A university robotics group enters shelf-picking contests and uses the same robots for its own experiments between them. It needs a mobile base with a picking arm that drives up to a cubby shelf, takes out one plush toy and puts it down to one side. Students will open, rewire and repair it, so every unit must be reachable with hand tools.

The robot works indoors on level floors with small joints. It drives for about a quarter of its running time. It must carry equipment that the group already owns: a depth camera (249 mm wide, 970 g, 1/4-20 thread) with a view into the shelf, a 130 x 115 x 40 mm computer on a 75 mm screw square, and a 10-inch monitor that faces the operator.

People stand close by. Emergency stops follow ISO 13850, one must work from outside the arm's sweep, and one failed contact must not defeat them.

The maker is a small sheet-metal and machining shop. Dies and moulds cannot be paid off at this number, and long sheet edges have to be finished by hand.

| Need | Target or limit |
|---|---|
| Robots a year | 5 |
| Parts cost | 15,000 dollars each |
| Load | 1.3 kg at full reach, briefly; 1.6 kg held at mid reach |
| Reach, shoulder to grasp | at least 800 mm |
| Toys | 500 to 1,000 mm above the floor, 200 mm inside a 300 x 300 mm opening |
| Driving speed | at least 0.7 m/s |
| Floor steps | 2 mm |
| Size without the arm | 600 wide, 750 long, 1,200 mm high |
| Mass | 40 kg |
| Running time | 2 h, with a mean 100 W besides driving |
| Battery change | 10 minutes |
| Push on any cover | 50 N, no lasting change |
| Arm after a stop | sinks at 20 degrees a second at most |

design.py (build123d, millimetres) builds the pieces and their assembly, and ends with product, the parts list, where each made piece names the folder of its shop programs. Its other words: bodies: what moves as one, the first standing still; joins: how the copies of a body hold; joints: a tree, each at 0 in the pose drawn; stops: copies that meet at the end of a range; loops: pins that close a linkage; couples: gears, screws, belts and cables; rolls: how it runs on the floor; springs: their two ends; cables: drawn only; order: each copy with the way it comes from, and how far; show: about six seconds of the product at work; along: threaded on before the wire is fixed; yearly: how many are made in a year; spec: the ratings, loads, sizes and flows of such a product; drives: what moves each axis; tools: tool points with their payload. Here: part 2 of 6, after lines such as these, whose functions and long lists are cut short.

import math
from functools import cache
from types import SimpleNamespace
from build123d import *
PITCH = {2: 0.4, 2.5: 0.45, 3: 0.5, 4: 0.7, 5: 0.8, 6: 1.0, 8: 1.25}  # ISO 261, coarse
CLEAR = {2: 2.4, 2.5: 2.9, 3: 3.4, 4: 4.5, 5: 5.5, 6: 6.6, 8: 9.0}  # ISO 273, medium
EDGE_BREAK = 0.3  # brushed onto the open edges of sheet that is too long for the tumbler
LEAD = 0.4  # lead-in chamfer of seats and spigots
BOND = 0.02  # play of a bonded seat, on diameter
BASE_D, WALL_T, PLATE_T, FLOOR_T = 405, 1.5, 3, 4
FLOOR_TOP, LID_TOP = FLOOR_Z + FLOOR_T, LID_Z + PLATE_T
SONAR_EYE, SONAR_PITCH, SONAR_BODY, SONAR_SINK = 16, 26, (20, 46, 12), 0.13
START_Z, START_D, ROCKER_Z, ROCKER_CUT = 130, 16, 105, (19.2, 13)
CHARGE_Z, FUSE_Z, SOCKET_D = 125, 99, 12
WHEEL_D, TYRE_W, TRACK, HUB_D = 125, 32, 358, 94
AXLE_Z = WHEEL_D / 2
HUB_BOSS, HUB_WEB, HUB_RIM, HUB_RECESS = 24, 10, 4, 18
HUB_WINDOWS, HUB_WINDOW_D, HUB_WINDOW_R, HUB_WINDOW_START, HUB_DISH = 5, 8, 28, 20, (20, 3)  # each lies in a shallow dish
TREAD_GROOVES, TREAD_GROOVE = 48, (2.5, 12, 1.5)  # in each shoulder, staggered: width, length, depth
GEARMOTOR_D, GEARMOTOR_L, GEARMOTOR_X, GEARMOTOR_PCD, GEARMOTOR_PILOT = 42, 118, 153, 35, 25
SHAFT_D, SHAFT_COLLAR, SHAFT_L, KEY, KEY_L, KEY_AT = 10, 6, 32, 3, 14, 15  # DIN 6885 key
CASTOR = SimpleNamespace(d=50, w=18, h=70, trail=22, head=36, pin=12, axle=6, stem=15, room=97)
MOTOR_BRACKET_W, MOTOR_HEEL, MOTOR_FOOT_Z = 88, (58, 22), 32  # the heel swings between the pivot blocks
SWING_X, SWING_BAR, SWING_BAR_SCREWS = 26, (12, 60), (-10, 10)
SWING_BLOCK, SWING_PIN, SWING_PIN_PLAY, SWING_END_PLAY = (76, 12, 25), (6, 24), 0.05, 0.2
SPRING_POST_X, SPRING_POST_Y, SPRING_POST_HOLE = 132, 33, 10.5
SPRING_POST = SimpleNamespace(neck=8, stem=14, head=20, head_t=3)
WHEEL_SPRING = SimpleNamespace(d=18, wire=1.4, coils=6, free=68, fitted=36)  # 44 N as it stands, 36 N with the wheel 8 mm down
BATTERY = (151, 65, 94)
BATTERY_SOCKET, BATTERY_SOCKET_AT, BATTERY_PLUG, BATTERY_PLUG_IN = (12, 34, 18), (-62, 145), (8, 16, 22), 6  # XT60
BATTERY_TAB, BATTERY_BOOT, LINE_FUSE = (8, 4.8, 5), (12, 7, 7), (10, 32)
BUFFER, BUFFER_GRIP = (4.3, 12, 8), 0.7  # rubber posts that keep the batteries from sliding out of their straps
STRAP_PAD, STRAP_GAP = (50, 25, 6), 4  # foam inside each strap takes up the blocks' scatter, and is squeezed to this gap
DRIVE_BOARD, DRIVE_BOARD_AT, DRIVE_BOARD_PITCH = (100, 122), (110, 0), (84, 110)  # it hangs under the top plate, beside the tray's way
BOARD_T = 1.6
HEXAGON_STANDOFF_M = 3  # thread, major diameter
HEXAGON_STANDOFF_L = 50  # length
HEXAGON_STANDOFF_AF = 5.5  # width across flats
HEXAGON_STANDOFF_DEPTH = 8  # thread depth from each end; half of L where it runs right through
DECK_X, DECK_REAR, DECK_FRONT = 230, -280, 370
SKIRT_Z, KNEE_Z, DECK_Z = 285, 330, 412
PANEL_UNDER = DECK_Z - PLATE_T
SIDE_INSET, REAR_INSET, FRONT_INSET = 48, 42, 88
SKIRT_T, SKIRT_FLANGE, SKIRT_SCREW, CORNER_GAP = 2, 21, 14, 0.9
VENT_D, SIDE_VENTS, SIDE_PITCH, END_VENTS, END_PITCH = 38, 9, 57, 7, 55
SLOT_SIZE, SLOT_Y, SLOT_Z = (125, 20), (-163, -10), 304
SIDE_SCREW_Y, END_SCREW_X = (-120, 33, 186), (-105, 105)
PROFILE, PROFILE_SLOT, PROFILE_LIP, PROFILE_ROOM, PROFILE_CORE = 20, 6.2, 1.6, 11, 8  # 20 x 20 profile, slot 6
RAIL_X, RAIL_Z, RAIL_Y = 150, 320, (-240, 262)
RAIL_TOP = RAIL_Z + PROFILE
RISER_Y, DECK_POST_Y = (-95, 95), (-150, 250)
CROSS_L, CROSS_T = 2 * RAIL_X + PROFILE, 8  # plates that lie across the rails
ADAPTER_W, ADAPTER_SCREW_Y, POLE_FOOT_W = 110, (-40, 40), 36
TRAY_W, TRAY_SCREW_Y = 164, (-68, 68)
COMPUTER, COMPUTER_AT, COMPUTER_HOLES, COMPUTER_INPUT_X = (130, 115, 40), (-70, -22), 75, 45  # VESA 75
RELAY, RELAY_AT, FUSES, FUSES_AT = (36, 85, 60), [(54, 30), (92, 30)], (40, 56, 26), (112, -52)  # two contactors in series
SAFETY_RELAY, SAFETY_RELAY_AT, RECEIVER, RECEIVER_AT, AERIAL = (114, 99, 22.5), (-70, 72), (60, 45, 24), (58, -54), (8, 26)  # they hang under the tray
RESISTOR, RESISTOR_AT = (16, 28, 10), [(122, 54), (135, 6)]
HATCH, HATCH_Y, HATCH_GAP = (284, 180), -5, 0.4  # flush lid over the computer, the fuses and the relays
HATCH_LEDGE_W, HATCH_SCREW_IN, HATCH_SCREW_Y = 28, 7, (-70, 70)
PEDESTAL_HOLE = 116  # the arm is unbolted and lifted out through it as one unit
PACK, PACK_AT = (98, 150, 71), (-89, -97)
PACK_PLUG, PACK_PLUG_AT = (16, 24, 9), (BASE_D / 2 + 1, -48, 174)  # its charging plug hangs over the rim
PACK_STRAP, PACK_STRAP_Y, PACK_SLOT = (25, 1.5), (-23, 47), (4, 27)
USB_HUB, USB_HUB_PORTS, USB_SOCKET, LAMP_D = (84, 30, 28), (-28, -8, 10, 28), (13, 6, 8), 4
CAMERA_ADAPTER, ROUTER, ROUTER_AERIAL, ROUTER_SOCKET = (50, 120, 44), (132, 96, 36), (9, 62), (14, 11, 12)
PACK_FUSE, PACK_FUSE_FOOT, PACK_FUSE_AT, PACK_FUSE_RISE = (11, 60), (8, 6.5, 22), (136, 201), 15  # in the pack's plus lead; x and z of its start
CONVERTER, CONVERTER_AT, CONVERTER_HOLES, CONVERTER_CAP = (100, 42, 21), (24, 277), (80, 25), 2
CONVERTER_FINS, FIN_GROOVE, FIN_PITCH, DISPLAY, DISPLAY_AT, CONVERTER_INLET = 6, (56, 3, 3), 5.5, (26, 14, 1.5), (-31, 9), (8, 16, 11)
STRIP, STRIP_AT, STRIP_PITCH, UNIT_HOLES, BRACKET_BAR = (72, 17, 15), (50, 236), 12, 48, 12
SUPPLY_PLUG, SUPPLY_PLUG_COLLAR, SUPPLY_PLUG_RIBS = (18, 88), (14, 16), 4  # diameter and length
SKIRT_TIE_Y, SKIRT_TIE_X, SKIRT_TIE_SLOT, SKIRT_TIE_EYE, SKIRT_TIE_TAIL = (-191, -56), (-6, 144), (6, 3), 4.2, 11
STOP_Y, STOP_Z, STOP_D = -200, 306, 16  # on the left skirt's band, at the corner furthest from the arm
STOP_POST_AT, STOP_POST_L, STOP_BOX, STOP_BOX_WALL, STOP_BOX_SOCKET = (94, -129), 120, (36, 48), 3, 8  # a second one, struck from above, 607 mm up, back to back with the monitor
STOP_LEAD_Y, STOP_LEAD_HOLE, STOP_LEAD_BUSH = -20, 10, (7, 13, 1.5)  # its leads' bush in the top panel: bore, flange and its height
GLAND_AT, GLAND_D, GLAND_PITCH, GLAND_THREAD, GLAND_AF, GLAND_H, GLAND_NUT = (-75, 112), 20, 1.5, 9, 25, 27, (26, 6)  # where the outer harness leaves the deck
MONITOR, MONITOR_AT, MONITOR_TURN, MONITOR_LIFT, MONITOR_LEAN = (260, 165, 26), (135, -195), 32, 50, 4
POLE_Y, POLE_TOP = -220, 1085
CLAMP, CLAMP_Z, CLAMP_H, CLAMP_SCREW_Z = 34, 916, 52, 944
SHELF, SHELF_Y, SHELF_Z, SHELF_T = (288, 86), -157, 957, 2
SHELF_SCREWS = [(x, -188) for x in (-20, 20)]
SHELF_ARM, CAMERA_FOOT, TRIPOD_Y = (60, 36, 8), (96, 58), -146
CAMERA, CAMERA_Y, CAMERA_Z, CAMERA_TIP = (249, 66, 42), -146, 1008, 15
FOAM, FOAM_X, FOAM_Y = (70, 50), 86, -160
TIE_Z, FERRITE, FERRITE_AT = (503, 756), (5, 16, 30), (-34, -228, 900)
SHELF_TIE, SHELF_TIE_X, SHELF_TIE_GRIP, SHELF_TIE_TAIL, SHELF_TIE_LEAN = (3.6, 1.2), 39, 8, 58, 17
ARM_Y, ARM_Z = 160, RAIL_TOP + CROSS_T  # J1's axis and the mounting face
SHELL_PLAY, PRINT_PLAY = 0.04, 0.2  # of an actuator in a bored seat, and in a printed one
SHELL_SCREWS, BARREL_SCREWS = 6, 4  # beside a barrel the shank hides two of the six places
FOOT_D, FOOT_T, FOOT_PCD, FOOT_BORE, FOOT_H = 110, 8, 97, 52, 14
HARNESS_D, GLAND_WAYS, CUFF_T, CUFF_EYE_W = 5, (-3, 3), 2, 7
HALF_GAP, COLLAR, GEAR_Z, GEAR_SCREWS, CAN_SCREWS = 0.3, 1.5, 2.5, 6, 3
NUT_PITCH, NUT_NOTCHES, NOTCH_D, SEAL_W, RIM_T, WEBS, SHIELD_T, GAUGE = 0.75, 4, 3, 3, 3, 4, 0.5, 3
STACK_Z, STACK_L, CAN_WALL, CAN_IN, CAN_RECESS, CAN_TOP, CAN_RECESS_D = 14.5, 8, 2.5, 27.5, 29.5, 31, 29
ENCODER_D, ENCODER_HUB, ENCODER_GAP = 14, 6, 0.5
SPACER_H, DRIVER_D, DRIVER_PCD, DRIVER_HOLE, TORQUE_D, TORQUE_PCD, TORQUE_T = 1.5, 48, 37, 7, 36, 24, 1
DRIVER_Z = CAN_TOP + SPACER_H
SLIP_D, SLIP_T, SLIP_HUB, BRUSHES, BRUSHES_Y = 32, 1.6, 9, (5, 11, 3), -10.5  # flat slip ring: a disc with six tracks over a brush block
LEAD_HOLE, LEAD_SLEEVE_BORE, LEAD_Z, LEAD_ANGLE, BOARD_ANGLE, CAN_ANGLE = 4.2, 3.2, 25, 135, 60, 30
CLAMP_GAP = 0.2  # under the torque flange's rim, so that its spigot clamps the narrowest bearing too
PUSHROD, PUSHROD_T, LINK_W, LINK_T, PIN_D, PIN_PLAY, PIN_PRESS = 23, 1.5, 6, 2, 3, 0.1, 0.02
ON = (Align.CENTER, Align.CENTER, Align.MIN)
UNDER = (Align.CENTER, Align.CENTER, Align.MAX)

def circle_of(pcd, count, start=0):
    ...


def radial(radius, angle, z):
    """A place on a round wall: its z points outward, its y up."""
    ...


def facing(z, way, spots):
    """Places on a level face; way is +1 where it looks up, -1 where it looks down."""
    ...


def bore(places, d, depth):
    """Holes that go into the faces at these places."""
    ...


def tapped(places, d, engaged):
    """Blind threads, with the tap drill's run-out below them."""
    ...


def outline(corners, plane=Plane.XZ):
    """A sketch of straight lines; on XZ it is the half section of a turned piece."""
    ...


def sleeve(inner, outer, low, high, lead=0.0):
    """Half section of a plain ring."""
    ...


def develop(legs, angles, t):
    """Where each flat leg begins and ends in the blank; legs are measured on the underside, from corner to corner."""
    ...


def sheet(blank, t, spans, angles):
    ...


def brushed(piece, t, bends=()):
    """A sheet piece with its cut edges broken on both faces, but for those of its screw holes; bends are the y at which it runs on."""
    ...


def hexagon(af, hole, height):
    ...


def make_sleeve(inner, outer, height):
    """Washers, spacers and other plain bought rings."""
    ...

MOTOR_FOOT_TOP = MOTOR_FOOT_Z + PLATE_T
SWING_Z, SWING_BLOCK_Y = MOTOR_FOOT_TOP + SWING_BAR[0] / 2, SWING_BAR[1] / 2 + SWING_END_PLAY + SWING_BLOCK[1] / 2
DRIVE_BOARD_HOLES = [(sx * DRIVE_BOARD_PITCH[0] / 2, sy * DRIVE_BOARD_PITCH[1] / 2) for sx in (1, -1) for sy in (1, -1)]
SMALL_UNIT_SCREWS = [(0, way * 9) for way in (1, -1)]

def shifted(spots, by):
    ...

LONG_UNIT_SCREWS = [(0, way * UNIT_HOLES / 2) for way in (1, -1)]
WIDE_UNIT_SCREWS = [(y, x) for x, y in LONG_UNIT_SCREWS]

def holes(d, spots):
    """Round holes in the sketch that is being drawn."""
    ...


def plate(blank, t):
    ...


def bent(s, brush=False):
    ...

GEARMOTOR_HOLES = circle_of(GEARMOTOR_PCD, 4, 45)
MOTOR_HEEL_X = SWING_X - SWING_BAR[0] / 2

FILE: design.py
def motor_bracket_sheet():
    """The swing axle: a long foot from the pivot bar out to the upright that carries the gear motor."""
    above, (heel_w, heel) = GEARMOTOR_D / 2 + 4, MOTOR_HEEL
    spans = develop([GEARMOTOR_X + PLATE_T - MOTOR_HEEL_X, AXLE_Z - MOTOR_FOOT_Z + above], [90], PLATE_T)
    length = spans[-1][1]
    half = [(heel_w / 2, 0), (heel_w / 2, heel), (MOTOR_BRACKET_W / 2, heel + 30), (MOTOR_BRACKET_W / 2, length, 12)]
    shape = outline(half + [(-x, *rest) for x, *rest in half[::-1]], Plane.XY)
    with BuildSketch() as blank:
        add(shape)
        holes(CLEAR[4], [(x, SWING_X - MOTOR_HEEL_X) for x in SWING_BAR_SCREWS] + [(x, length - above + y) for x, y in GEARMOTOR_HOLES])
        holes(SPRING_POST_HOLE, [(way * SPRING_POST_Y, SPRING_POST_X - MOTOR_HEEL_X) for way in (1, -1)])
        holes(GEARMOTOR_PILOT + 0.3, [(0, length - above)])
    return sheet(blank.sketch, PLATE_T, spans, [90])


def make_motor_bracket():
    return bent(motor_bracket_sheet())


# The pivot bar runs along y, about the swing axis
SWING_BAR_EYES = [Location((0, way * SWING_BAR[1] / 2, 0), (-90 * way, 0, 0)) for way in (1, -1)]
SWING_BAR_THREADS, SWING_EYE_L = facing(-SWING_BAR[0] / 2, -1, [(0, y) for y in SWING_BAR_SCREWS]), SWING_PIN[1] - SWING_BLOCK[1] + 2


def make_pivot_bar():
    side, length = SWING_BAR
    with BuildPart() as bar:
        Box(side, length, side)
        bore(SWING_BAR_EYES, SWING_PIN[0] + SWING_PIN_PLAY, SWING_EYE_L)
        bore(SWING_BAR_THREADS, 4, side)
    return bar.part


SWING_BLOCK_SEATS = [Location((way * SWING_X, SWING_BLOCK[1] / 2, SWING_Z - FLOOR_TOP), (-90, 0, 0)) for way in (1, -1)]
SWING_BLOCK_THREADS = facing(0, -1, [(way * SWING_X, 0) for way in (1, -1)])


def make_pivot_block():
    with BuildPart() as block:
        Box(*SWING_BLOCK, align=ON)
        bore(SWING_BLOCK_SEATS, SWING_PIN[0] - PIN_PRESS, SWING_BLOCK[1])
        tapped(SWING_BLOCK_THREADS, 4, 8)
    return block.part


SPRING_POST_THREAD = 12


def spring_post_section():
    """The swing axle bears on the shoulder over its neck, and the spring on its head."""
    p, shoulder = SPRING_POST, MOTOR_FOOT_TOP - FLOOR_TOP
    seat_z = shoulder + WHEEL_SPRING.fitted
    return [(0, 0), (p.neck / 2, 0, 0.3), (p.neck / 2, shoulder), (p.stem / 2, shoulder, 0.3), (p.stem / 2, seat_z), (p.head / 2, seat_z, 0.3),
            (p.head / 2, seat_z + p.head_t, LEAD), (0, seat_z + p.head_t)]


def make_spring_post():
    with BuildPart() as post:
        revolve(outline(spring_post_section()), Axis.Z)
        tapped(facing(0, -1, [(0, 0)]), 5, SPRING_POST_THREAD)
    return post.part


def make_wheel_spring():
    return make_sleeve(WHEEL_SPRING.d - 2 * WHEEL_SPRING.wire, WHEEL_SPRING.d, WHEEL_SPRING.fitted)


# Wheel pieces: z runs outward along the axle from the gear motor's face.
TYRE_IN = (TRACK - TYRE_W) / 2 - GEARMOTOR_X
HUB_FACE, HUB_SEAT = TYRE_IN + TYRE_W - 1, SHAFT_L + 1
KEYWAY_R = SHAFT_D / 2 + 1.4
HUB_WINDOW_AT = circle_of(2 * HUB_WINDOW_R, HUB_WINDOWS, HUB_WINDOW_START)


def hub_section():
    return [(SHAFT_D / 2, SHAFT_COLLAR, 0.3), (HUB_BOSS / 2, SHAFT_COLLAR, LEAD), (HUB_BOSS / 2, TYRE_IN), (HUB_D / 2, TYRE_IN, LEAD), (HUB_D / 2, HUB_FACE, 1),
            (HUB_RECESS / 2, HUB_FACE, 1), (HUB_RECESS / 2, HUB_SEAT), (SHAFT_D / 2, HUB_SEAT)]


def make_wheel_hub():
    with BuildPart() as hub:
        revolve(outline(hub_section()), Axis.Z)
        revolve(outline(sleeve(HUB_BOSS, HUB_D - 2 * HUB_RIM, 0, HUB_FACE - HUB_WEB)), Axis.Z, mode=Mode.SUBTRACT)
        bore(facing(HUB_FACE, 1, HUB_WINDOW_AT), HUB_WINDOW_D, HUB_WEB)
        bore(facing(HUB_FACE, 1, HUB_WINDOW_AT), *HUB_DISH)
        # Keyway to DIN 6885
        Box(KEYWAY_R, KEY, HUB_FACE, align=(Align.MIN, Align.CENTER, Align.MIN), mode=Mode.SUBTRACT)
    return hub.part


def make_tyre():
    with BuildPart() as tyre:
        revolve(outline(sleeve(HUB_D + 4 * BOND, WHEEL_D, TYRE_IN, TYRE_IN + TYRE_W)), Axis.Z)
        fillet(tyre.edges().filter_by(GeomType.CIRCLE).group_by(SortBy.RADIUS)[-1], 6)
        w, length, deep = TREAD_GROOVE
        for k, z in enumerate((TYRE_IN, TYRE_IN + TYRE_W)):
            with Locations((0, 0, z)), PolarLocations(WHEEL_D / 2, TREAD_GROOVES, 180 * k / TREAD_GROOVES):
                Box(2 * deep, w, 2 * length, mode=Mode.SUBTRACT)
    return tyre.part


def make_gear_motor():  # gearbox, motor and encoder cap
    r = GEARMOTOR_D / 2
    with BuildPart() as case:
        revolve(outline([(0, -GEARMOTOR_L), (r - 4, -GEARMOTOR_L, 1), (r - 4, 14 - GEARMOTOR_L), (r - 0.5, 14 - GEARMOTOR_L), (r - 0.5, -40), (r, -40), (r, 0, 0.5),
                         (GEARMOTOR_PILOT / 2, 0), (GEARMOTOR_PILOT / 2, 2, 0.3), (7.05, 2), (7.05, -14), (0, -14)]), Axis.Z)
        bore(facing(0, 1, GEARMOTOR_HOLES), 4, 9)
    return case.part


def key_sketch():
    return Plane.YZ.offset(SHAFT_D / 2 - 1.8) * Pos(0, KEY_AT) * SlotOverall(KEY_L, KEY, rotation=90, mode=Mode.PRIVATE)


def make_gear_motor_shaft():
    seat_sketch = key_sketch()
    with BuildPart() as shaft:
        revolve(outline([(0, -13.9), (7, -13.9), (7, SHAFT_COLLAR), (SHAFT_D / 2 - 0.01, SHAFT_COLLAR), (SHAFT_D / 2 - 0.01, SHAFT_L, 0.5), (0, SHAFT_L)]), Axis.Z)
        extrude(seat_sketch, KEY, mode=Mode.SUBTRACT)
        bore(facing(SHAFT_L, 1, [(0, 0)]), 4, 9.5)
    return shaft.part


def make_key():
    return plate(key_sketch(), KEY)


# Swivel castor: the head's top lies on z = 0, the wheel trails along +x
CASTOR_AXLE = Location((CASTOR.trail, 0, CASTOR.d / 2 - CASTOR.h), (90, 0, 0))


def make_castor_head():
    c = CASTOR
    pin, rivet = c.pin / 2, c.pin / 2 + 2.5
    with BuildPart() as head:
        revolve(outline([(0, c.stem), (4, c.stem, 1), (4, 0), (c.head / 2, 0, 1.5), (c.head / 2, -4), (pin, -4), (pin, -6.4), (rivet, -6.4), (rivet, -8.4), (0, -8.4)]), Axis.Z)
    return head.part


def make_castor_fork():
    c = CASTOR
    (x, _, z), leg, eye = CASTOR_AXLE.position, 0.35 * c.head, c.axle + 1
    with BuildPart() as fork:
        with BuildSketch(Plane.XY.offset(-4.2)):
            Circle(c.head / 2)
            Rectangle(2 * leg, c.w + 8)
            Circle(c.pin / 2 + 0.1, mode=Mode.SUBTRACT)
        extrude(amount=-2)
        for way in (1, -1):
            extrude(outline([(-leg, -5), (leg, -5), (x + eye + 1, z), (x + eye - 2, z - eye), (x - eye + 2, z - eye)], Plane.XZ.offset(way * (c.w / 2 + 3))), 1, both=True)
        with Locations(CASTOR_AXLE):
            Cylinder(c.axle / 2, c.w + 11)
    return fork.part


def make_castor_wheel():
    c = CASTOR
    hub, rim, end = c.axle / 2 + 4, 0.36 * c.d, c.w / 2 + 1.8
    half = [(c.axle / 2 + 0.1, end), (hub, end), (hub, c.w / 4), (rim, c.w / 4), (rim, c.w / 2), (c.d / 2, c.w / 2, 3)]
    with BuildPart() as wheel:
        revolve(CASTOR_AXLE * outline([(r, -z, *edge) for r, z, *edge in half] + half[::-1]), Axis(CASTOR_AXLE))
    return wheel.part


BATTERY_TABS = [(-65, 22), (-65, -22)]  # plus, minus


def make_battery():
    with BuildPart() as block:
        Box(*BATTERY, align=ON)
        fillet(block.edges().group_by(Axis.Z)[-1], 3)
        with Locations(*facing(BATTERY[2], 1, BATTERY_TABS)):
            Box(*BATTERY_TAB, align=ON)
    return block.part


def make_terminal_boot():
    with BuildPart() as boot:
        Box(*BATTERY_BOOT, align=ON)
        fillet(boot.edges().group_by(Axis.Z)[-1], 1)
        Box(BATTERY_TAB[0], BATTERY_TAB[1] - 0.06, BATTERY_TAB[2], align=ON, mode=Mode.SUBTRACT)  # its receptacle is a push fit on the tab
    return boot.part


def make_battery_socket():
    with BuildPart() as socket:
        add(unit_box(BATTERY_SOCKET, SMALL_UNIT_SCREWS, 3))
        with Locations((0, 0, BATTERY_SOCKET[2])):
            Box(*BATTERY_PLUG[:2], BATTERY_PLUG_IN, align=UNDER, mode=Mode.SUBTRACT)
    return socket.part


def make_battery_plug():  # its key and contacts are left out
    with BuildPart() as plug:
        Box(*BATTERY_PLUG, align=ON)
        chamfer(plug.edges().group_by(Axis.Z)[0], 0.5)
    return plug.part


def make_hexagon_standoff_standoff():
    up = (Align.CENTER, Align.CENTER, Align.MIN)
    with BuildPart() as standoff:
        Cylinder(0.59 * HEXAGON_STANDOFF_AF, HEXAGON_STANDOFF_L, align=up)
        chamfer(standoff.edges().filter_by(GeomType.CIRCLE), 0.08 * HEXAGON_STANDOFF_AF)  # turned ends, which cut the hexagon's corners
        with BuildSketch():
            RegularPolygon(HEXAGON_STANDOFF_AF / 2, 6, major_radius=False, rotation=30)
        extrude(amount=HEXAGON_STANDOFF_L, mode=Mode.INTERSECT)
        with Locations((0, 0, 0), (0, 0, HEXAGON_STANDOFF_L - HEXAGON_STANDOFF_DEPTH)):
            Cylinder(HEXAGON_STANDOFF_M / 2, HEXAGON_STANDOFF_DEPTH, align=up, mode=Mode.SUBTRACT)  # threads, at their major diameter
    return standoff.part


def make_strap_pad():
    with BuildPart() as pad:
        Box(*STRAP_PAD, align=UNDER)
    return pad.part


def make_line_fuse():
    w, length = LINE_FUSE
    with BuildPart() as holder:
        Box(w, w, length, align=ON)
        fillet(holder.edges().filter_by(Axis.Z), 1.5)
    return holder.part


def make_battery_buffer():
    return make_sleeve(*BUFFER)


def make_drive_board():
    with BuildPart() as board:
        with BuildSketch():
            Rectangle(*DRIVE_BOARD)
            holes(3.2, DRIVE_BOARD_HOLES)
        extrude(amount=BOARD_T)
    return board.part


# Wall fittings: z points out of the wall.
def make_sonar():
    with BuildPart() as sonar:
        Box(*SONAR_BODY, align=UNDER)
        with Locations((0, SONAR_PITCH / 2), (0, -SONAR_PITCH / 2)):
            Cylinder(SONAR_EYE / 2, 3.5, align=ON)
        bore(facing(3.5, 1, [(0, SONAR_PITCH / 2), (0, -SONAR_PITCH / 2)]), SONAR_EYE - 3.5, 2)
    return sonar.part


def panel_unit(d, head_d, head_h, deep, mouth):
    """A round switch or socket that is held in a panel by a nut; its head bears on z = 0."""
    with BuildPart() as unit:
        revolve(outline([(0, -deep), (d / 2 - 1, -deep), (d / 2 - 1, -12), (d / 2, -12), (d / 2, 0), (head_d / 2, 0), (head_d / 2, head_h, 0.8),
                         (abs(mouth) / 2, head_h), (abs(mouth) / 2, head_h + math.copysign(1.5, mouth)), (0, head_h + math.copysign(1.5, mouth))]), Axis.Z)
    return unit.part


def make_start_button():
    return panel_unit(START_D, 19, 2, 26, 12)


def make_charge_socket():  # 5.5 x 2.5 barrel socket
    return panel_unit(SOCKET_D, 14, 2, 18, -5.7)


def make_fuse_holder():
    return panel_unit(SOCKET_D, 15, 3, 28, 10)


@cache
def make_panel_nut(d):
    return hexagon(d + 3, d, 2.5)


def make_main_switch():
    with BuildPart() as switch:
        Box(ROCKER_CUT[0] + 2.4, ROCKER_CUT[1] + 2, 2, align=ON)
        Box(ROCKER_CUT[0] - 0.2, ROCKER_CUT[1] - 0.2, 17, align=UNDER)
        extrude(outline([(-8, 2), (8, 2), (8, 5.5), (0, 3.2), (-8, 3)]), 5, both=True)
        for way in (1, -1):  # catches behind the wall
            extrude(outline([(way * 6.3, -WALL_T - 0.1), (way * 7, -WALL_T - 0.1), (way * 6.3, -7)], Plane.YZ), 3, both=True)
    return switch.part


# ================================================================ deck and mast
def profile_outline():
    """The 20 x 20 profile's outline, one slot on each side."""
    half, lip, room, floor = PROFILE / 2, PROFILE / 2 - PROFILE_LIP, PROFILE_ROOM / 2, PROFILE_CORE / 2
    web = 1.1  # the diagonal webs' half width, measured along a side
    flank = [(half - 0.6, half), (PROFILE_SLOT / 2, half), (PROFILE_SLOT / 2, lip), (room, lip), (room, room + web), (floor - web, floor)]
    side = flank + [(-x, y) for x, y in flank[::-1]]
    return [(x * c - y * s, x * s + y * c) for c, s in ((1, 0), (0, 1), (-1, 0), (0, -1)) for x, y in side]


PROFILE_PORT = 5 - PITCH[5]
RISER_L, DECK_POST_L, RAIL_L, POLE_L = RAIL_Z - LID_TOP, PANEL_UNDER - RAIL_TOP, RAIL_Y[1] - RAIL_Y[0], POLE_TOP - ARM_Z
PROFILE_THREAD = 17
RAIL_HOLES = [Location((0, PROFILE / 2, RAIL_Y[1] - y), (-90, 0, 0)) for y in (*RISER_Y, *DECK_POST_Y)]


def profile(length, ends=(), across=()):
    with BuildPart() as bar:
        extrude(outline(profile_outline(), Plane.XY), length, dir=(0, 0, 1))
        Hole(PROFILE_PORT / 2)
        for way in ends:
            bore(facing(length * (way > 0), way, [(0, 0)]), 5, PROFILE_THREAD)
        if across:
            bore(across, CLEAR[5], PROFILE)
    return bar.part


def make_riser():
    return profile(RISER_L, (1, -1))


def make_deck_post():
    return profile(DECK_POST_L, (1, -1))


def make_stop_post():
    return profile(STOP_POST_L, (1, -1))


def make_rail():
    return profile(RAIL_L, across=RAIL_HOLES)


def make_pole():
    with BuildPart() as pole:
        add(profile(POLE_L, (-1,)))
        chamfer(pole.edges().group_by(Axis.Z)[-1], EDGE_BREAK)
    return pole.part


def rail_holes(ys):
    return [(side * RAIL_X, y) for side in (1, -1) for y in ys]


ADAPTER_HOLES, POLE_FOOT_HOLES = rail_holes(ADAPTER_SCREW_Y), rail_holes([0]) + [(0, 0)]


def adapter_blank():
    with BuildSketch() as blank:
        RectangleRounded(CROSS_L, ADAPTER_W, 6)
        holes(FOOT_BORE, [(0, 0)])
    return blank.sketch


def make_arm_adapter():
    with BuildPart() as adapter:
        extrude(adapter_blank(), CROSS_T)
        bore(facing(CROSS_T, 1, ADAPTER_HOLES), CLEAR[5], CROSS_T)
        bore(facing(CROSS_T, 1, FOOT_BOLTS), 6, CROSS_T)
    return brushed(adapter.part, CROSS_T)


def pole_foot_blank():
    with BuildSketch() as blank:
        RectangleRounded(CROSS_L, POLE_FOOT_W, 6)
    return blank.sketch


def make_pole_foot():
    with BuildPart() as foot:
        extrude(pole_foot_blank(), CROSS_T)
        bore(facing(CROSS_T, 1, POLE_FOOT_HOLES), CLEAR[5], CROSS_T)
    return foot.part


COMPUTER_SCREWS = [(sx * COMPUTER_HOLES / 2, sy * COMPUTER_HOLES / 2) for sx in (1, -1) for sy in (1, -1)]
STANDING_UNIT_HOLES = [spot for spots, places in ((SMALL_UNIT_SCREWS, (FUSES_AT, *RESISTOR_AT)), (LONG_UNIT_SCREWS, RELAY_AT)) for at in places for spot in shifted(spots, at)]
HANGING_UNIT_HOLES = shifted(WIDE_UNIT_SCREWS, SAFETY_RELAY_AT) + shifted(WIDE_UNIT_SCREWS, RECEIVER_AT)


def tray_blank():
    with BuildSketch() as blank:
        RectangleRounded(CROSS_L, TRAY_W, 6)
        holes(CLEAR[5], rail_holes(TRAY_SCREW_Y))
        holes(CLEAR[4], shifted(COMPUTER_SCREWS, COMPUTER_AT))
        holes(CLEAR[3], STANDING_UNIT_HOLES + HANGING_UNIT_HOLES)
    return blank.sketch


def make_computer_tray():
    return plate(tray_blank(), PLATE_T)


CONVERTER_SCREWS = [(sx * CONVERTER_HOLES[0] / 2, sy * CONVERTER_HOLES[1] / 2) for sy in (1, -1) for sx in (1, -1)]
BAND_SCREWS = shifted(CONVERTER_SCREWS[:2], CONVERTER_AT)  # the upper two pass through the skirt too
BRACKET_SCREWS = shifted(CONVERTER_SCREWS[2:], CONVERTER_AT) + shifted(WIDE_UNIT_SCREWS, STRIP_AT)


def converter_bracket_blank():
    """Smaller all round than the two units that it joins; its neck lies behind the strip's spare pole."""
    with BuildSketch() as blank:
        with Locations(CONVERTER_AT):
            Rectangle(CONVERTER[0] - 8, CONVERTER[1] - 6)
        with Locations(STRIP_AT):
            Rectangle(STRIP[0] - 8, BRACKET_BAR)
            Rectangle(BRACKET_BAR, CONVERTER_AT[1] - STRIP_AT[1], align=(Align.MIN, Align.MIN))
        fillet(blank.vertices(), 2)
        holes(CLEAR[3], BAND_SCREWS + BRACKET_SCREWS)
    return blank.sketch


def make_converter_bracket():
    return plate(converter_bracket_blank(), PLATE_T)


TOP_X, TOP_REAR, TOP_FRONT = DECK_X - SIDE_INSET, DECK_REAR + REAR_INSET, DECK_FRONT - FRONT_INSET
DECK_POST_AT = rail_holes(DECK_POST_Y)
SKIRT_SCREWS = [(side * (TOP_X - SKIRT_SCREW), y) for side in (1, -1) for y in SIDE_SCREW_Y] + \
               [(x, y) for x in END_SCREW_X for y in (TOP_REAR + SKIRT_SCREW, TOP_FRONT - SKIRT_SCREW)]
HATCH_SCREWS, HATCH_LEDGE_SCREWS = ([(side * (HATCH[0] / 2 + way * HATCH_SCREW_IN), HATCH_Y + y) for side in (1, -1) for y in HATCH_SCREW_Y] for way in (-1, 1))
STOP_POST = Pos(*STOP_POST_AT, DECK_Z) * Rot(0, 0, MONITOR_TURN)
STOP_LEAD_AT = tuple((STOP_POST * Pos(0, STOP_LEAD_Y)).position)[:2]
HATCH_LEDGE_THREADS = [(way * HATCH_SCREW_IN, y) for way in (1, -1) for y in HATCH_SCREW_Y]


def top_panel_blank():
    with BuildSketch() as blank:
        with Locations((0, (TOP_REAR + TOP_FRONT) / 2)):
            RectangleRounded(2 * TOP_X, TOP_FRONT - TOP_REAR, 2)
        with Locations((0, POLE_Y)):
            RectangleRounded(PROFILE + 0.4, PROFILE + 0.4, 0.5, mode=Mode.SUBTRACT)
        with Locations((0, HATCH_Y)):
            RectangleRounded(*HATCH, 6, mode=Mode.SUBTRACT)
        holes(PEDESTAL_HOLE, [(0, ARM_Y)])
        holes(CLEAR[5], DECK_POST_AT + [STOP_POST_AT])
        holes(STOP_LEAD_HOLE, [STOP_LEAD_AT])
        holes(GLAND_D + 0.2, [GLAND_AT])
        holes(CLEAR[4], SKIRT_SCREWS + HATCH_LEDGE_SCREWS)
    return blank.sketch


def make_top_panel():
    return brushed(plate(top_panel_blank(), PLATE_T), PLATE_T)


def hatch_blank():
    with BuildSketch() as blank:
        with Locations((0, HATCH_Y)):
            RectangleRounded(HATCH[0] - 2 * HATCH_GAP, HATCH[1] - 2 * HATCH_GAP, 6)
        holes(CLEAR[4], HATCH_SCREWS)
    return blank.sketch


def make_hatch():
    return plate(hatch_blank(), PLATE_T)


def hatch_ledge_blank():
    with BuildSketch() as blank:
        RectangleRounded(HATCH_LEDGE_W, HATCH[1], 3)
    return blank.sketch


def make_hatch_ledge():
    with BuildPart() as ledge:
        extrude(hatch_ledge_blank(), PLATE_T)
        bore(facing(PLATE_T, 1, HATCH_LEDGE_THREADS), 4, PLATE_T)
    return ledge.part


BAND_WEB = SLOT_Z - SLOT_SIZE[1] / 2 - SKIRT_Z  # under the slots

def skirt_sheet(inset, foot, top, vents, screws, slots=(), notch=False, stop=False, units=()):
    """A skirt seen from inside: upright band, slope, and a flange under the top panel.
    foot and top are its two ends at the knee and at the panel."""
    rise = PANEL_UNDER - KNEE_Z
    lean = math.degrees(math.atan2(inset, rise))
    angles = [lean, 90 - lean]
    spans = develop([KNEE_Z - SKIRT_Z, math.hypot(inset, rise), SKIRT_FLANGE], angles, SKIRT_T)
    (_, _), (knee, crown), (root, edge) = spans
    def end(k, way):
        cut = top[k] + way * 3
        return [(foot[k], 0, 1), (foot[k], knee), (top[k] + (foot[k] - top[k]) * 5 / (crown - knee), crown - 5), (cut, crown), (cut, root), (cut + way * (edge - root), edge)]
    shape = outline(end(1, -1) + end(0, 1)[::-1], Plane.XY)
    with BuildSketch() as blank:
        add(shape)
        holes(VENT_D, [(x, (knee + crown) / 2) for x in vents])
        holes(CLEAR[4], [(x, edge - SKIRT_FLANGE + SKIRT_SCREW) for x in screws])
        for x in slots:
            with Locations((x, SLOT_Z - SKIRT_Z)):
                RectangleRounded(*SLOT_SIZE, 7, mode=Mode.SUBTRACT)
        if stop:
            holes(STOP_D + 0.2, [(STOP_Y, STOP_Z - SKIRT_Z)])
        for y, z in units:
            holes(CLEAR[3], [(-y, z - SKIRT_Z)])
        if notch:  # two slots for cable ties, and a notch round the pole
            with Locations(*[(-x, BAND_WEB + SKIRT_TIE_SLOT[1] / 2) for x in SKIRT_TIE_X]):
                RectangleRounded(*SKIRT_TIE_SLOT, 1, mode=Mode.SUBTRACT)
            with Locations((0, edge)):
                RectangleRounded(PROFILE + 4, 2 * (TOP_REAR + SKIRT_FLANGE - POLE_Y + PROFILE / 2 + 0.5), 1, mode=Mode.SUBTRACT)
    return sheet(blank.sketch, SKIRT_T, spans, angles)


def row_of(count, pitch, middle=0):
    return [middle + pitch * (k - (count - 1) / 2) for k in range(count)]


SIDE_VENT_Y, END_VENT_X = row_of(SIDE_VENTS, SIDE_PITCH, (DECK_REAR + DECK_FRONT) / 2), row_of(END_VENTS, END_PITCH)


def side_skirt_sheet(way):
    """way is +1 for the left skirt, whose x runs forward, and -1 for the right one. On the left the stop button takes the rear slot's place."""
    def along(ys):
        return sorted(way * y for y in ys)
    slots = SLOT_Y[1:] if way > 0 else SLOT_Y
    return skirt_sheet(SIDE_INSET, along((DECK_REAR, DECK_FRONT)), along((TOP_REAR, TOP_FRONT)), along(SIDE_VENT_Y), along(SIDE_SCREW_Y), along(slots),
                       stop=way > 0, units=BAND_SCREWS if way < 0 else ())


def end_skirt_sheet(inset, notch):
    foot, top = DECK_X - SKIRT_T - CORNER_GAP, TOP_X - SKIRT_T - CORNER_GAP
    return skirt_sheet(inset, (-foot, foot), (-top, top), END_VENT_X, END_SCREW_X, notch=notch)


def make_right_skirt():
    return bent(side_skirt_sheet(-1), brush=True)


def make_left_skirt():
    return bent(side_skirt_sheet(1), brush=True)


def make_rear_skirt():
    return bent(end_skirt_sheet(REAR_INSET, True), brush=True)


def make_front_skirt():
    return bent(end_skirt_sheet(FRONT_INSET, False), brush=True)


def unit_box(size, spots, d, edge=2):
    """A bought unit that stands on z = 0 and is screwed from below."""
    with BuildPart() as unit:
        Box(*size, align=ON)
        fillet(unit.edges().filter_by(Axis.Z), edge)
        bore(facing(0, -1, spots), d, 9)
    return unit.part


def make_computer():
    with BuildPart() as computer:
        add(unit_box(COMPUTER, COMPUTER_SCREWS, 4, 10))
        with Locations(*[(COMPUTER[0] / 2, y, 22) for y in row_of(4, 20)], *[(x, -COMPUTER[1] / 2, 22) for x in row_of(3, 25)], (COMPUTER_INPUT_X, COMPUTER[1] / 2, 22)):
            Box(13, 13, 6, mode=Mode.SUBTRACT)  # USB, video and supply sockets, and a digital input
        with Locations((0, 0, COMPUTER[2])), GridLocations(8, 0, 9, 1):
            Box(3, 70, 3, mode=Mode.SUBTRACT)  # vents
    return computer.part


def make_stop_relay():
    return unit_box(RELAY, LONG_UNIT_SCREWS, 3)


def make_safety_relay():
    return unit_box(SAFETY_RELAY, WIDE_UNIT_SCREWS, 3)


def make_stop_receiver():  # its aerial reaches down into the open gap under the deck
    d, length = AERIAL
    with BuildPart() as receiver:
        add(unit_box(RECEIVER, WIDE_UNIT_SCREWS, 3))
        with Locations((0, 0, RECEIVER[2])):
            Cylinder(d / 2, length, align=ON)
    return receiver.part


def make_fuse_block():
    return unit_box(FUSES, SMALL_UNIT_SCREWS, 3)


def make_braking_resistor():
    return unit_box(RESISTOR, SMALL_UNIT_SCREWS, 3)


def make_arm_battery():
    with BuildPart() as pack:
        Box(*PACK, align=ON)
        fillet(pack.edges().filter_by(Axis.Z), 5)
        with Locations((-PACK[0] / 2, -56, PACK[2] / 2)):
            Box(6, 15, 21)  # its switch
    return pack.part


def make_pack_strap():
    """Over the pack and, through two slots, under the top plate."""
    (width, t), height = PACK_STRAP, PLATE_T + PACK[2]
    with BuildPart() as strap:
        with BuildSketch(Plane.XZ):
            with Locations((0, height / 2)):
                RectangleRounded(PACK[0] + 2 * t, height + 2 * t, t)
                Rectangle(PACK[0], height, mode=Mode.SUBTRACT)
        extrude(amount=width / 2, both=True)
    return strap.part


def make_charging_plug():
    w, length, t = PACK_PLUG
    with BuildPart() as plug:
        with BuildSketch():
            Polygon((-w / 2, -length / 2), (w / 2, -length / 2), (w / 2, 4), (w / 2 - 3, length / 2), (3 - w / 2, length / 2), (-w / 2, 4), align=None)
        extrude(amount=t)
        bore([Location((x, -length / 2, t / 2), (90, 0, 0)) for x in (-3.5, 3.5)], 5, 10)
    return plug.part


def cased_unit(size, spots, edge):
    """A bought unit in a two-part case with a rounded lid."""
    with BuildPart() as unit:
        add(unit_box(size, spots, 3, edge))
        fillet(unit.edges().group_by(Axis.Z)[-1], edge / 2)
        with BuildSketch(Plane.XY.offset(size[2] / 4)):
            Rectangle(size[0], size[1])
            RectangleRounded(size[0] - 1.6, size[1] - 1.6, edge - 0.8, mode=Mode.SUBTRACT)
        extrude(amount=1, mode=Mode.SUBTRACT)
    return unit.part


def sockets(places, size):
    with Locations(*places):
        Box(*size, align=UNDER, mode=Mode.SUBTRACT)


USB_HUB_SOCKETS = facing(USB_HUB[2], 1, [(x, 4) for x in USB_HUB_PORTS])  # the first leads to the computer
USB_HUB_LAMPS = [Pos(x - 8) * radial(USB_HUB[1] / 2, -90, USB_HUB[2] - 7) for x in USB_HUB_PORTS]
CAMERA_ADAPTER_SOCKETS = [Pos(x) * radial(CAMERA_ADAPTER[1] / 2, -90, z) for x, z in ((-9, 33), (9, 33), (-9, 20))]  # camera, computer, supply
ROUTER_SOCKETS = [Pos(0, y) * radial(ROUTER[0] / 2, 0, 21) for y in row_of(4, 18)]  # three for the network, the last for its supply


def make_usb_hub():
    with BuildPart() as hub:
        add(cased_unit(USB_HUB, WIDE_UNIT_SCREWS, 3))
        sockets(USB_HUB_SOCKETS, USB_SOCKET)
    return hub.part


def make_hub_lamp():
    return turned([(0, 0), (LAMP_D / 2, 0), (LAMP_D / 2, 2, 1), (0, 2)])


def make_camera_adapter():
    with BuildPart() as adapter:
        add(cased_unit(CAMERA_ADAPTER, LONG_UNIT_SCREWS, 6))
        sockets(CAMERA_ADAPTER_SOCKETS, USB_SOCKET)
    return adapter.part


def make_router():
    d, length = ROUTER_AERIAL
    with BuildPart() as router:
        add(cased_unit(ROUTER, WIDE_UNIT_SCREWS, 8))
        sockets(ROUTER_SOCKETS, ROUTER_SOCKET)
        with Locations((8, 0, ROUTER[2])), GridLocations(8, 0, 10, 1):
            Box(3, 64, 3, mode=Mode.SUBTRACT)  # vents
        with Locations(*[(12 - ROUTER[0] / 2, way * (ROUTER[1] / 2 - 12), ROUTER[2]) for way in (1, -1)]):
            Cone(d / 2, d / 3, length, align=ON)
    return router.part


def make_pack_fuse():
    """A tubular holder with a screwed cap, tapered to its two leads."""
    r, length = PACK_FUSE[0] / 2, PACK_FUSE[1]
    with BuildPart() as holder:
        revolve(outline([(0, 0), (r / 2, 0), (r, 7), (r, length / 4), (r - 1, length / 4), (r - 1, length - 7), (r / 2, length), (0, length)]), Axis.Z)
        with Locations((0, 0, length / 4 + 2)):  # its adhesive foot
            Box(*PACK_FUSE_FOOT, align=(Align.CENTER, Align.MIN, Align.MIN))
    return holder.part


def make_skirt_tie():
    """Round the web under a slot of the band and a twin lead along its edge; z looks out of the band, y up from its edge."""
    w, t = SHELF_TIE
    with BuildPart() as tie:
        with BuildSketch(Plane.ZY):
            for grown, mode in ((t, Mode.ADD), (0, Mode.SUBTRACT)):
                with Locations((-SKIRT_T / 2, BAND_WEB / 2)):
                    Rectangle(SKIRT_T + 2 * grown, BAND_WEB + 2 * grown, mode=mode)
                with Locations((-SKIRT_T / 2, -SKIRT_TIE_EYE / 2)):
                    RectangleRounded(SKIRT_TIE_EYE + 2 * grown, SKIRT_TIE_EYE + 2 * grown, 1 + grown, mode=mode)
        extrude(amount=w / 2, both=True)
        with Locations((0, 0, t)):
            Box(6, 6, 4.5, align=ON)
        with Locations(Location((0, 0, 3), (50, 20, 0))):
            Box(w, t, SKIRT_TIE_TAIL, align=ON)
    return tie.part


CONVERTER_PLUG = Location((CONVERTER[0] / 2, -9, CONVERTER[2] / 2), (0, 90, 0))
CONVERTER_INLET_AT = Location((-CONVERTER[0] / 2, -6, CONVERTER[2] / 2), (0, -90, 0))
CONVERTER_TERMINALS = [CONVERTER_INLET_AT * Pos(0, y, CONVERTER_INLET[0]) for y in (4, -4)]  # plus, minus


def make_converter():
    """A finned case between two screwed end caps, with a voltmeter and its two keys, screw terminals behind and a socket in front."""
    length, height, depth = CONVERTER
    with BuildPart() as converter:
        with BuildSketch(Plane.YZ):
            Rectangle(height, depth, align=(Align.CENTER, Align.MIN))
            fillet(vertices().group_by(Axis.Y)[-1], 3)
        extrude(amount=length / 2, both=True)
        with Locations((length / 2 - CONVERTER_CAP - FIN_GROOVE[0] / 2, 0, depth)), GridLocations(0, FIN_PITCH, 1, CONVERTER_FINS):
            Box(*FIN_GROOVE, align=UNDER, mode=Mode.SUBTRACT)
        with Locations(*[(0, way * height / 2, z) for way in (1, -1) for z in row_of(3, FIN_PITCH, depth / 2 - 1)]):
            Box(length - 2 * CONVERTER_CAP, 3, FIN_GROOVE[1], mode=Mode.SUBTRACT)
        with Locations(*[Location((way * length / 2, y, z), (0, way * 90, 0)) for way in (1, -1) for y, z in ((height / 2 - 5, 5), (height / 2 - 5, depth - 5))]):
            Cylinder(2.2, 1.5, align=ON)
        with Locations((*DISPLAY_AT, depth)):
            Box(DISPLAY[0] + 4, DISPLAY[1] + 3, DISPLAY[2], align=ON)
            Box(*DISPLAY, align=ON, mode=Mode.SUBTRACT)
        with Locations(*[(x, -DISPLAY_AT[1], depth) for x in row_of(2, 13, DISPLAY_AT[0])]):
            Cylinder(3, 2, align=ON)
        with Locations(CONVERTER_INLET_AT):
            Box(*CONVERTER_INLET[::-1], align=ON)
        bore(CONVERTER_TERMINALS, 4, 5)
        bore([CONVERTER_PLUG], 5.5, 10)
        bore(facing(0, -1, CONVERTER_SCREWS), 3, 6)
    return converter.part


def make_converter_display():
    with BuildPart() as display:
        with Locations((*DISPLAY_AT, CONVERTER[2])):
            Box(*DISPLAY, align=ON)
    return display.part


def make_supply_plug():
    """Barrel, collar, the filter's body with grip rings, and a ribbed tail."""
    (d, length), (collar, collar_l) = SUPPLY_PLUG, SUPPLY_PLUG_COLLAR
    tail = length - 4 * SUPPLY_PLUG_RIBS
    with BuildPart() as plug:
        revolve(outline([(0, -9.5), (2.75, -9.5, 0.4), (2.75, 0), (collar / 2, 0, 1), (collar / 2, collar_l), (d / 2, collar_l + 4), (d / 2, tail - 3), (collar / 2, tail), (d / 4, length, 1), (0, length)]), Axis.Z)
        for root, middle in ((d - 2, collar_l + 14), (d / 2 - 2, (tail + length) / 2 - 2)):
            for z in row_of(SUPPLY_PLUG_RIBS, 3.5, middle):
                revolve(outline(sleeve(root, d + 2, z, z + 1.4)), Axis.Z, mode=Mode.SUBTRACT)
    return plug.part


STRIP_POLES = row_of(STRIP[0] // STRIP_PITCH, STRIP_PITCH)
PACK_POLE, MINUS_POLE, SWITCHED_POLE, LOGIC_POLES = 0, 1, 2, (4, 5)


def make_terminal_strip():
    """A barrel for each pole on a common spine, with two screws in their wells."""
    length, height, depth = STRIP
    wells = [(x, y) for x in STRIP_POLES for y in row_of(2, height / 2)]
    with BuildPart() as strip:
        Box(length - 4, 7, 10, align=ON)
        with BuildSketch(Plane.XZ):
            with Locations(*[(x, 5.5) for x in STRIP_POLES]):
                RectangleRounded(STRIP_PITCH - 3, 11, 3)
        extrude(amount=height / 2, both=True)
        with Locations(*facing(depth, 1, wells)):
            Cylinder(3.6, 8, align=UNDER)
        bore(facing(depth, 1, wells), 5, 3.5)
        sockets(facing(depth - 3.5, 1, wells), (4, 0.8, 1))
        bore([Pos(x) * radial(height / 2, angle, 5) for angle in (90, -90) for x in STRIP_POLES], 5, 4)
        bore(facing(0, -1, WIDE_UNIT_SCREWS), 3, 6)
    return strip.part


def make_stop_button():
    with BuildPart() as button:
        add(panel_unit(STOP_D, 20, 5, 34, 9))
        revolve(outline([(0, 6), (4.5, 6), (4.5, 13), (15, 15), (15, 22), (11, 26), (0, 27)]), Axis.Z)
    return button.part


def make_stop_box():
    """Sits over its post's end, on z = 0, and is open toward the monitor for the button's nut and leads"""
    (side, height), wall = STOP_BOX, STOP_BOX_WALL
    with BuildPart() as box:
        with BuildSketch(Plane.XY.offset(-STOP_BOX_SOCKET)):
            RectangleRounded(side, side, 4)
        extrude(amount=STOP_BOX_SOCKET + height)
        Box(PROFILE + 0.3, PROFILE + 0.3, STOP_BOX_SOCKET, align=UNDER, mode=Mode.SUBTRACT)
        with BuildSketch(Plane.XY.offset(wall)):
            with Locations((0, -wall)):
                RectangleRounded(side - 2 * wall, side, 2)
        extrude(amount=height - 2 * wall, mode=Mode.SUBTRACT)
        bore(facing(height, 1, [(0, 0)]), STOP_D + 0.2, wall)
        bore(facing(wall, 1, [(0, 0)]), CLEAR[5], wall)
    return box.part


def make_stop_lead_bush():  # 0.1 tight in its hole
    (inner, outer, high), r = STOP_LEAD_BUSH, (STOP_LEAD_HOLE + 0.1) / 2
    with BuildPart() as bush:
        revolve(outline([(inner / 2, -PLATE_T - 1.5, 0.5), (r, -PLATE_T - 1.5, 0.5), (r, 0), (outer / 2, 0), (outer / 2, high, 0.5), (inner / 2, high, 0.5)]), Axis.Z)
    return bush.part


def make_harness_gland():  # its insert grips the two leads side by side
    r, dome = GLAND_D / 2, GLAND_AF / 2 - 0.5
    with BuildPart() as gland:
        revolve(outline([(0, -GLAND_THREAD), (r, -GLAND_THREAD, 0.7), (r, 0), (dome, 0), (dome, GLAND_H, 4), (0, GLAND_H)]), Axis.Z)
        for low, high in ((0, 6), (8, 17)):  # hexagons of the body and the dome nut
            with BuildSketch(Plane.XY.offset(low)):
                RegularPolygon(GLAND_AF / 2, 6, major_radius=False)
            extrude(amount=high - low)
        bore(facing(GLAND_H, 1, [(x, 0) for x in GLAND_WAYS]), HARNESS_D, GLAND_H + GLAND_THREAD)
    return gland.part


def make_gland_nut():
    af, height = GLAND_NUT
    return hexagon(af, GLAND_D, height)


# Monitor: it stands on z = 0 with its screen toward -y.
SCREEN, SCREEN_Z = (236, 136), 89


def make_monitor():
    w, h, t = MONITOR
    with BuildPart() as case:
        Box(w, t, h, align=ON)
        fillet(case.edges().filter_by(Axis.Y), 5)
        chamfer(case.faces().sort_by(Axis.Y)[-1].edges(), 4)
        with Locations((0, -t / 2, SCREEN_Z)):
            Box(SCREEN[0], 4, SCREEN[1], mode=Mode.SUBTRACT)
        with Locations((0, -t / 2, 10)):
            Box(w - 20, 1.6, 12, mode=Mode.SUBTRACT)  # key strip
        with BuildSketch(Plane.XZ.offset(t / 2 - 0.8)):
            with Locations(*[(x, 10) for x in row_of(5, 32)]):
                SlotOverall(16, 6)
        extrude(amount=2)
    return case.part


def make_monitor_screen():
    with BuildPart() as screen:
        with Locations((0, 1.5 - MONITOR[2] / 2, SCREEN_Z)):
            Box(SCREEN[0] - 3, 1, SCREEN[1] - 3)
    return screen.part


MONITOR_SEAT = Pos(0, -6, MONITOR_LIFT) * Rot(-MONITOR_LEAN, 0, 0)


def make_monitor_stand():
    with BuildPart() as stand:
        revolve(outline([(0, 0), (32, 0), (32, 2), (13, 7), (11, 10), (11, 34), (0, 34)]), Axis.Z)
        with Locations(Location((-5, 0, 32), (0, 90, 0))):
            Cylinder(6, 76)  # tilt hinge
        with Locations(Location((-46, 0, 32), (0, 90, 0))):
            Cylinder(9, 8)  # its knob
        with Locations(MONITOR_SEAT * Pos(0, 6, 0)):
            Box(56, 24, 14, align=UNDER)
        with Locations(MONITOR_SEAT * Pos(0, MONITOR[2] / 2 + 2.5, 0)):
            Box(30, 5, 70, align=ON)  # tongue up the monitor's back
    return stand.part


# The mast's clamp and camera are drawn about the pole's axis, at their height above the floor.
CLAMP_SCREWS = [radial(CLAMP / 2, angle, CLAMP_SCREW_Z) for angle in (0, -90)]
SHELF_BOLTS = shifted(SHELF_SCREWS, (0, -POLE_Y))
SHELF_REAR = SHELF_Y - SHELF[1] / 2 - POLE_Y


def make_pole_clamp():
    w, reach, t = SHELF_ARM
    with BuildPart() as clamp:
        with BuildSketch(Plane.XY.offset(CLAMP_Z)):
            RectangleRounded(CLAMP, CLAMP, 4)
        extrude(amount=CLAMP_H)
        with BuildSketch(Plane.XY.offset(SHELF_Z)):
            with Locations((0, CLAMP / 2 + reach / 2 - 3)):
                RectangleRounded(w, reach + 6, 5)
        extrude(amount=-t)
        extrude(outline([(CLAMP / 2, CLAMP_Z + 2), (CLAMP / 2 + reach - 2, SHELF_Z - t), (CLAMP / 2, SHELF_Z - t)], Plane.YZ), 4, both=True)
        with Locations((0, 0, CLAMP_Z)):
            Box(PROFILE + 0.3, PROFILE + 0.3, CLAMP_H, align=ON, mode=Mode.SUBTRACT)
        bore(CLAMP_SCREWS, CLEAR[5], CLAMP / 2)
        bore(facing(SHELF_Z, 1, SHELF_BOLTS), CLEAR[4], t)
    return clamp.part


def shelf_blank():
    with BuildSketch() as blank:
        with Locations((0, SHELF_Y - POLE_Y)):
            RectangleRounded(*SHELF, 3)
        holes(CLEAR[4], SHELF_BOLTS)
        holes(CLEAR[6], [(0, TRIPOD_Y - POLE_Y)])
        with Locations((SHELF_TIE_X, SHELF_REAR + SHELF_TIE_GRIP + 1.5)):
            RectangleRounded(6, 3, 0.5, mode=Mode.SUBTRACT)
    return blank.sketch


def make_camera_shelf():
    return plate(shelf_blank(), SHELF_T)


CAMERA_HEAD = Pos(0, CAMERA_Y - POLE_Y, CAMERA_Z) * Rot(-CAMERA_TIP, 0, 0)
SHELF_TOP = SHELF_Z + SHELF_T


def make_depth_camera():
    w, deep, h = CAMERA
    with BuildPart() as camera:
        with Locations(CAMERA_HEAD):
            Box(w, deep, h)
        chamfer(camera.edges(), 1.5)
        with Locations(*[CAMERA_HEAD * Pos(x, 0, h / 2) for x in row_of(22, 5)]):
            Box(2, deep - 22, 2, mode=Mode.SUBTRACT)  # vents
        bore([CAMERA_HEAD * Location((x, deep / 2, 0), (-90, 0, 0)) for x in (88, 42)], 16, 2)  # colour and infrared lenses
        with Locations(CAMERA_HEAD * Pos(-10, deep / 2, 0)):
            Box(52, 2, 18, mode=Mode.SUBTRACT)  # infrared emitters
        with Locations((0, TRIPOD_Y - POLE_Y, SHELF_TOP)):
            Box(*CAMERA_FOOT, 38, align=ON)
        with Locations((0, TRIPOD_Y - POLE_Y + 22, SHELF_TOP)):
            Box(w - 6, 18, 16, align=ON)  # microphone bar
        bore(facing(SHELF_TOP, -1, [(0, TRIPOD_Y - POLE_Y)]), 6.35, 8)  # 1/4-20 tripod thread
    return camera.part


def make_foam_block():
    """Its top is pressed to the slant of the camera's underside."""
    w, deep = FOAM
    def top(y):
        return CAMERA_Z - SHELF_TOP - CAMERA[2] / 2 / math.cos(math.radians(CAMERA_TIP)) - (FOAM_Y + y - CAMERA_Y) * math.tan(math.radians(CAMERA_TIP))
    with BuildPart() as block:
        extrude(outline([(-deep / 2, 0), (deep / 2, 0), (deep / 2, top(deep / 2)), (-deep / 2, top(-deep / 2))], Plane.YZ), w / 2, both=True)
        fillet(block.edges().filter_by(Axis.Z), 3)
    return block.part


def cable_tie(tail):
    """Round the pole and the camera's lead on its left."""
    with BuildPart() as tie:
        with BuildSketch():
            with Locations((-3, 0)):
                RectangleRounded(PROFILE + 8.4, PROFILE + 2.4, 1.5)
                Rectangle(PROFILE + 6, PROFILE, mode=Mode.SUBTRACT)
            with Locations((-PROFILE / 2 - 9, -7)):
                Rectangle(6, 7)
            with Locations((-PROFILE / 2 - 9 - tail / 2, -7)):
                Rectangle(tail, 1.2)
        extrude(amount=2.4, both=True)
    return tie.part


def make_shelf_tie():
    """Round the shelf's rear edge; its tail stands up behind the camera."""
    w, t = SHELF_TIE
    with BuildPart() as tie:
        with BuildSketch(Plane.YZ):
            with Locations((SHELF_TIE_GRIP / 2, SHELF_T / 2)):
                RectangleRounded(SHELF_TIE_GRIP + 2 * t, SHELF_T + 2 * t, t)
                Rectangle(SHELF_TIE_GRIP, SHELF_T, mode=Mode.SUBTRACT)
        extrude(amount=w / 2, both=True)
        with Locations((0, -3, SHELF_T / 2)):
            Box(6, 5, 5)
        with Locations(Location((0, -3, SHELF_T / 2), (0, -SHELF_TIE_LEAN, 0))):
            Box(w, t, SHELF_TIE_TAIL, align=ON)
    return tie.part


def make_ferrite_sleeve():
    return turned(sleeve(*FERRITE[:2], 0, FERRITE[2], 1.5))


def make_long_cable_tie():
    return cable_tie(54)


def make_short_cable_tie():
    return cable_tie(10)


# ================================================================ joint actuators
DRIVER_HOLES = circle_of(DRIVER_PCD, 3, BOARD_ANGLE)
TORQUE_HOLES = circle_of(TORQUE_PCD, 2, 90)
DRIVER_TOP = DRIVER_Z + BOARD_T
TUBE_TOP = DRIVER_TOP + BRUSHES[2] + SLIP_T
ENCODER_Z, SLIP_Z = CAN_RECESS + ENCODER_GAP, DRIVER_TOP + 0.3  # the tube's shoulder, and the top of the encoder ring's hub


def rim_places(a, z):
    """Radial threads for a shell's screws."""
    return [radial(a.d / 2, 360 * k / SHELL_SCREWS, z) for k in range(SHELL_SCREWS)]


def bearing_foot(a):
    return a.bearing_z - a.bearing[2]


def cup_foot(a):
    return GEAR_Z - a.cup_l


def gear_holes(a):
    return circle_of(a.gear_pcd, GEAR_SCREWS, 30)


def boss_holes(a):
    return circle_of(a.boss_pcd, GEAR_SCREWS)


def can_holes(a):
    return circle_of(a.can_pcd, CAN_SCREWS, CAN_ANGLE)


def flange_holes(a):
    return circle_of(a.flange_pcd, a.flange_screws, 180 / a.flange_screws)


def web_spots(a):
    return circle_of(2 * a.web_r, WEBS, 45)


def window_span(a):
    """Half the angle between the centres of a window's two round ends; neighbouring windows leave one web between them."""
    return 180 / WEBS - math.degrees(math.asin((a.web_w + a.window_w) / (2 * a.web_r)))


def lead_way(a):
    """Where the motor's leads leave the can's side."""
    return radial(a.stator_d / 2 + CAN_WALL, LEAD_ANGLE, LEAD_Z)


def seat_r(a):
    """Outside of what goes into a shell."""
    return (a.d - SHELL_PLAY) / 2


def housing_section(a):
    """Shell seat with its collar, ring gear seat, and the nose that carries the output bearing's inner ring."""
    r, nose, room, end = seat_r(a), a.bearing[0] / 2, a.cup_d / 2 + 0.75, bearing_foot(a) - a.nut_h
    return [(room, end, 0.2), (nose, end, 0.5), (nose, a.bearing_z), (nose + 2.2, a.bearing_z), (nose + 2.2, a.bearing_z + 1), (a.step_d / 2, a.bearing_z + 1, 0.6),
            (a.step_d / 2, HALF_GAP), (r + COLLAR, HALF_GAP), (r + COLLAR, a.mouth), (r, a.mouth), (r, a.rim_z, LEAD), (a.can_pilot / 2, a.rim_z, LEAD),
            (a.can_pilot / 2, a.screw_z + 3), (a.gear_d / 2, a.screw_z + 3, LEAD), (a.gear_d / 2, GEAR_Z), (room, GEAR_Z, LEAD)]


def housing(a):
    with BuildPart() as piece:
        revolve(outline(housing_section(a)), Axis.Z)
        tapped(facing(GEAR_Z, 1, gear_holes(a)), a.gear_screw[0], a.gear_screw[1] - a.gear_w)
        tapped(facing(a.rim_z, 1, can_holes(a)), 2.5, 8 - RIM_T)
        bore(rim_places(a, a.screw_z), 3, (a.d - a.gear_d) / 2 + 0.5)
    return piece.part


def output_ring_section(a):
    """Shell seat with its collar, seal seat, and the seat of the output bearing's outer ring."""
    r, lip, seal, end = seat_r(a), a.step_d / 2 + 0.5, a.step_d / 2 + SEAL_W, a.flange_z + CLAMP_GAP
    return [(a.bearing[1] / 2, end, 0.3), (r, end, 0.3), (r, -a.mouth), (r + COLLAR, -a.mouth), (r + COLLAR, -HALF_GAP), (seal, -HALF_GAP, LEAD),
            (seal, -HALF_GAP - SEAL_W), (lip, -HALF_GAP - SEAL_W), (lip, a.bearing_z), (a.bearing[1] / 2, a.bearing_z)]


def output_ring(a):
    with BuildPart() as piece:
        revolve(outline(output_ring_section(a)), Axis.Z)
        tapped(facing(a.flange_z + CLAMP_GAP, -1, flange_holes(a)), 2, 8 - RIM_T)
        bore(rim_places(a, -a.screw_z), 3, (a.d - a.step_d) / 2)
    return piece.part


def flange_room(a):
    return a.bearing[1] / 2 - 2.2


def torque_flange_section(a):
    """Its spigot clamps the bearing's outer ring; the flexspline is screwed to its boss."""
    r, spigot, body = seat_r(a) - 0.1, a.bearing[1] / 2 - 0.02, a.flange_pcd / 2 - 2.3
    return [(a.boss_bore / 2, a.face_z, LEAD), (body, a.face_z, LEAD), (body, a.flange_z - RIM_T), (r, a.flange_z - RIM_T, LEAD), (r, a.flange_z), (spigot, a.flange_z),
            (spigot, bearing_foot(a), 0.3), (flange_room(a), bearing_foot(a)), (flange_room(a), cup_foot(a)), (a.boss_bore / 2, cup_foot(a), 0.3)]


def torque_flange(a):
    """Four windows part the boss from the rim, so that all of the joint's torque shears the four webs between them."""
    window = Edge.make_circle(a.web_r, start_angle=-window_span(a), end_angle=window_span(a))
    with BuildPart() as piece:
        revolve(outline(torque_flange_section(a)), Axis.Z)
        revolve(outline(sleeve(a.boss_d, 2 * flange_room(a), a.trough_z, 0)), Axis.Z, mode=Mode.SUBTRACT)
        bore(facing(a.face_z, -1, web_spots(a)), a.web_d, a.trough_z - a.web_t - a.face_z)  # pockets of the strain gauges
        with BuildSketch(Plane.XY.offset(a.face_z)):
            with PolarLocations(0, WEBS):
                SlotArc(window, a.window_w)
        extrude(amount=a.trough_z - a.face_z, mode=Mode.SUBTRACT)
        bore(facing(a.flange_z, 1, flange_holes(a)), CLEAR[2], RIM_T)
        bore(facing(a.face_z, -1, boss_holes(a)), a.boss_screw[0], 10)
        bore(facing(a.face_z, -1, TORQUE_HOLES), 2, 10)
    return piece.part


def shield_blank(a):
    """A rubber skin over the torque flange's windows keeps the grease in."""
    with BuildSketch() as blank:
        Circle(flange_room(a) - 0.2)
        holes(a.shield_bore, [(0, 0)])
    return blank.sketch


def bearing_nut_section(a):
    return sleeve(a.bearing[0], a.nut_d, 0, a.nut_h, 0.2)


def notch_spots(a):
    return circle_of(a.nut_d + NOTCH_D - 2, NUT_NOTCHES)


def bearing_nut(a):
    with BuildPart() as piece:
        revolve(outline(bearing_nut_section(a)), Axis.Z)
        bore(facing(a.nut_h, 1, notch_spots(a)), NOTCH_D, a.nut_h)  # for a pin spanner
    return piece.part
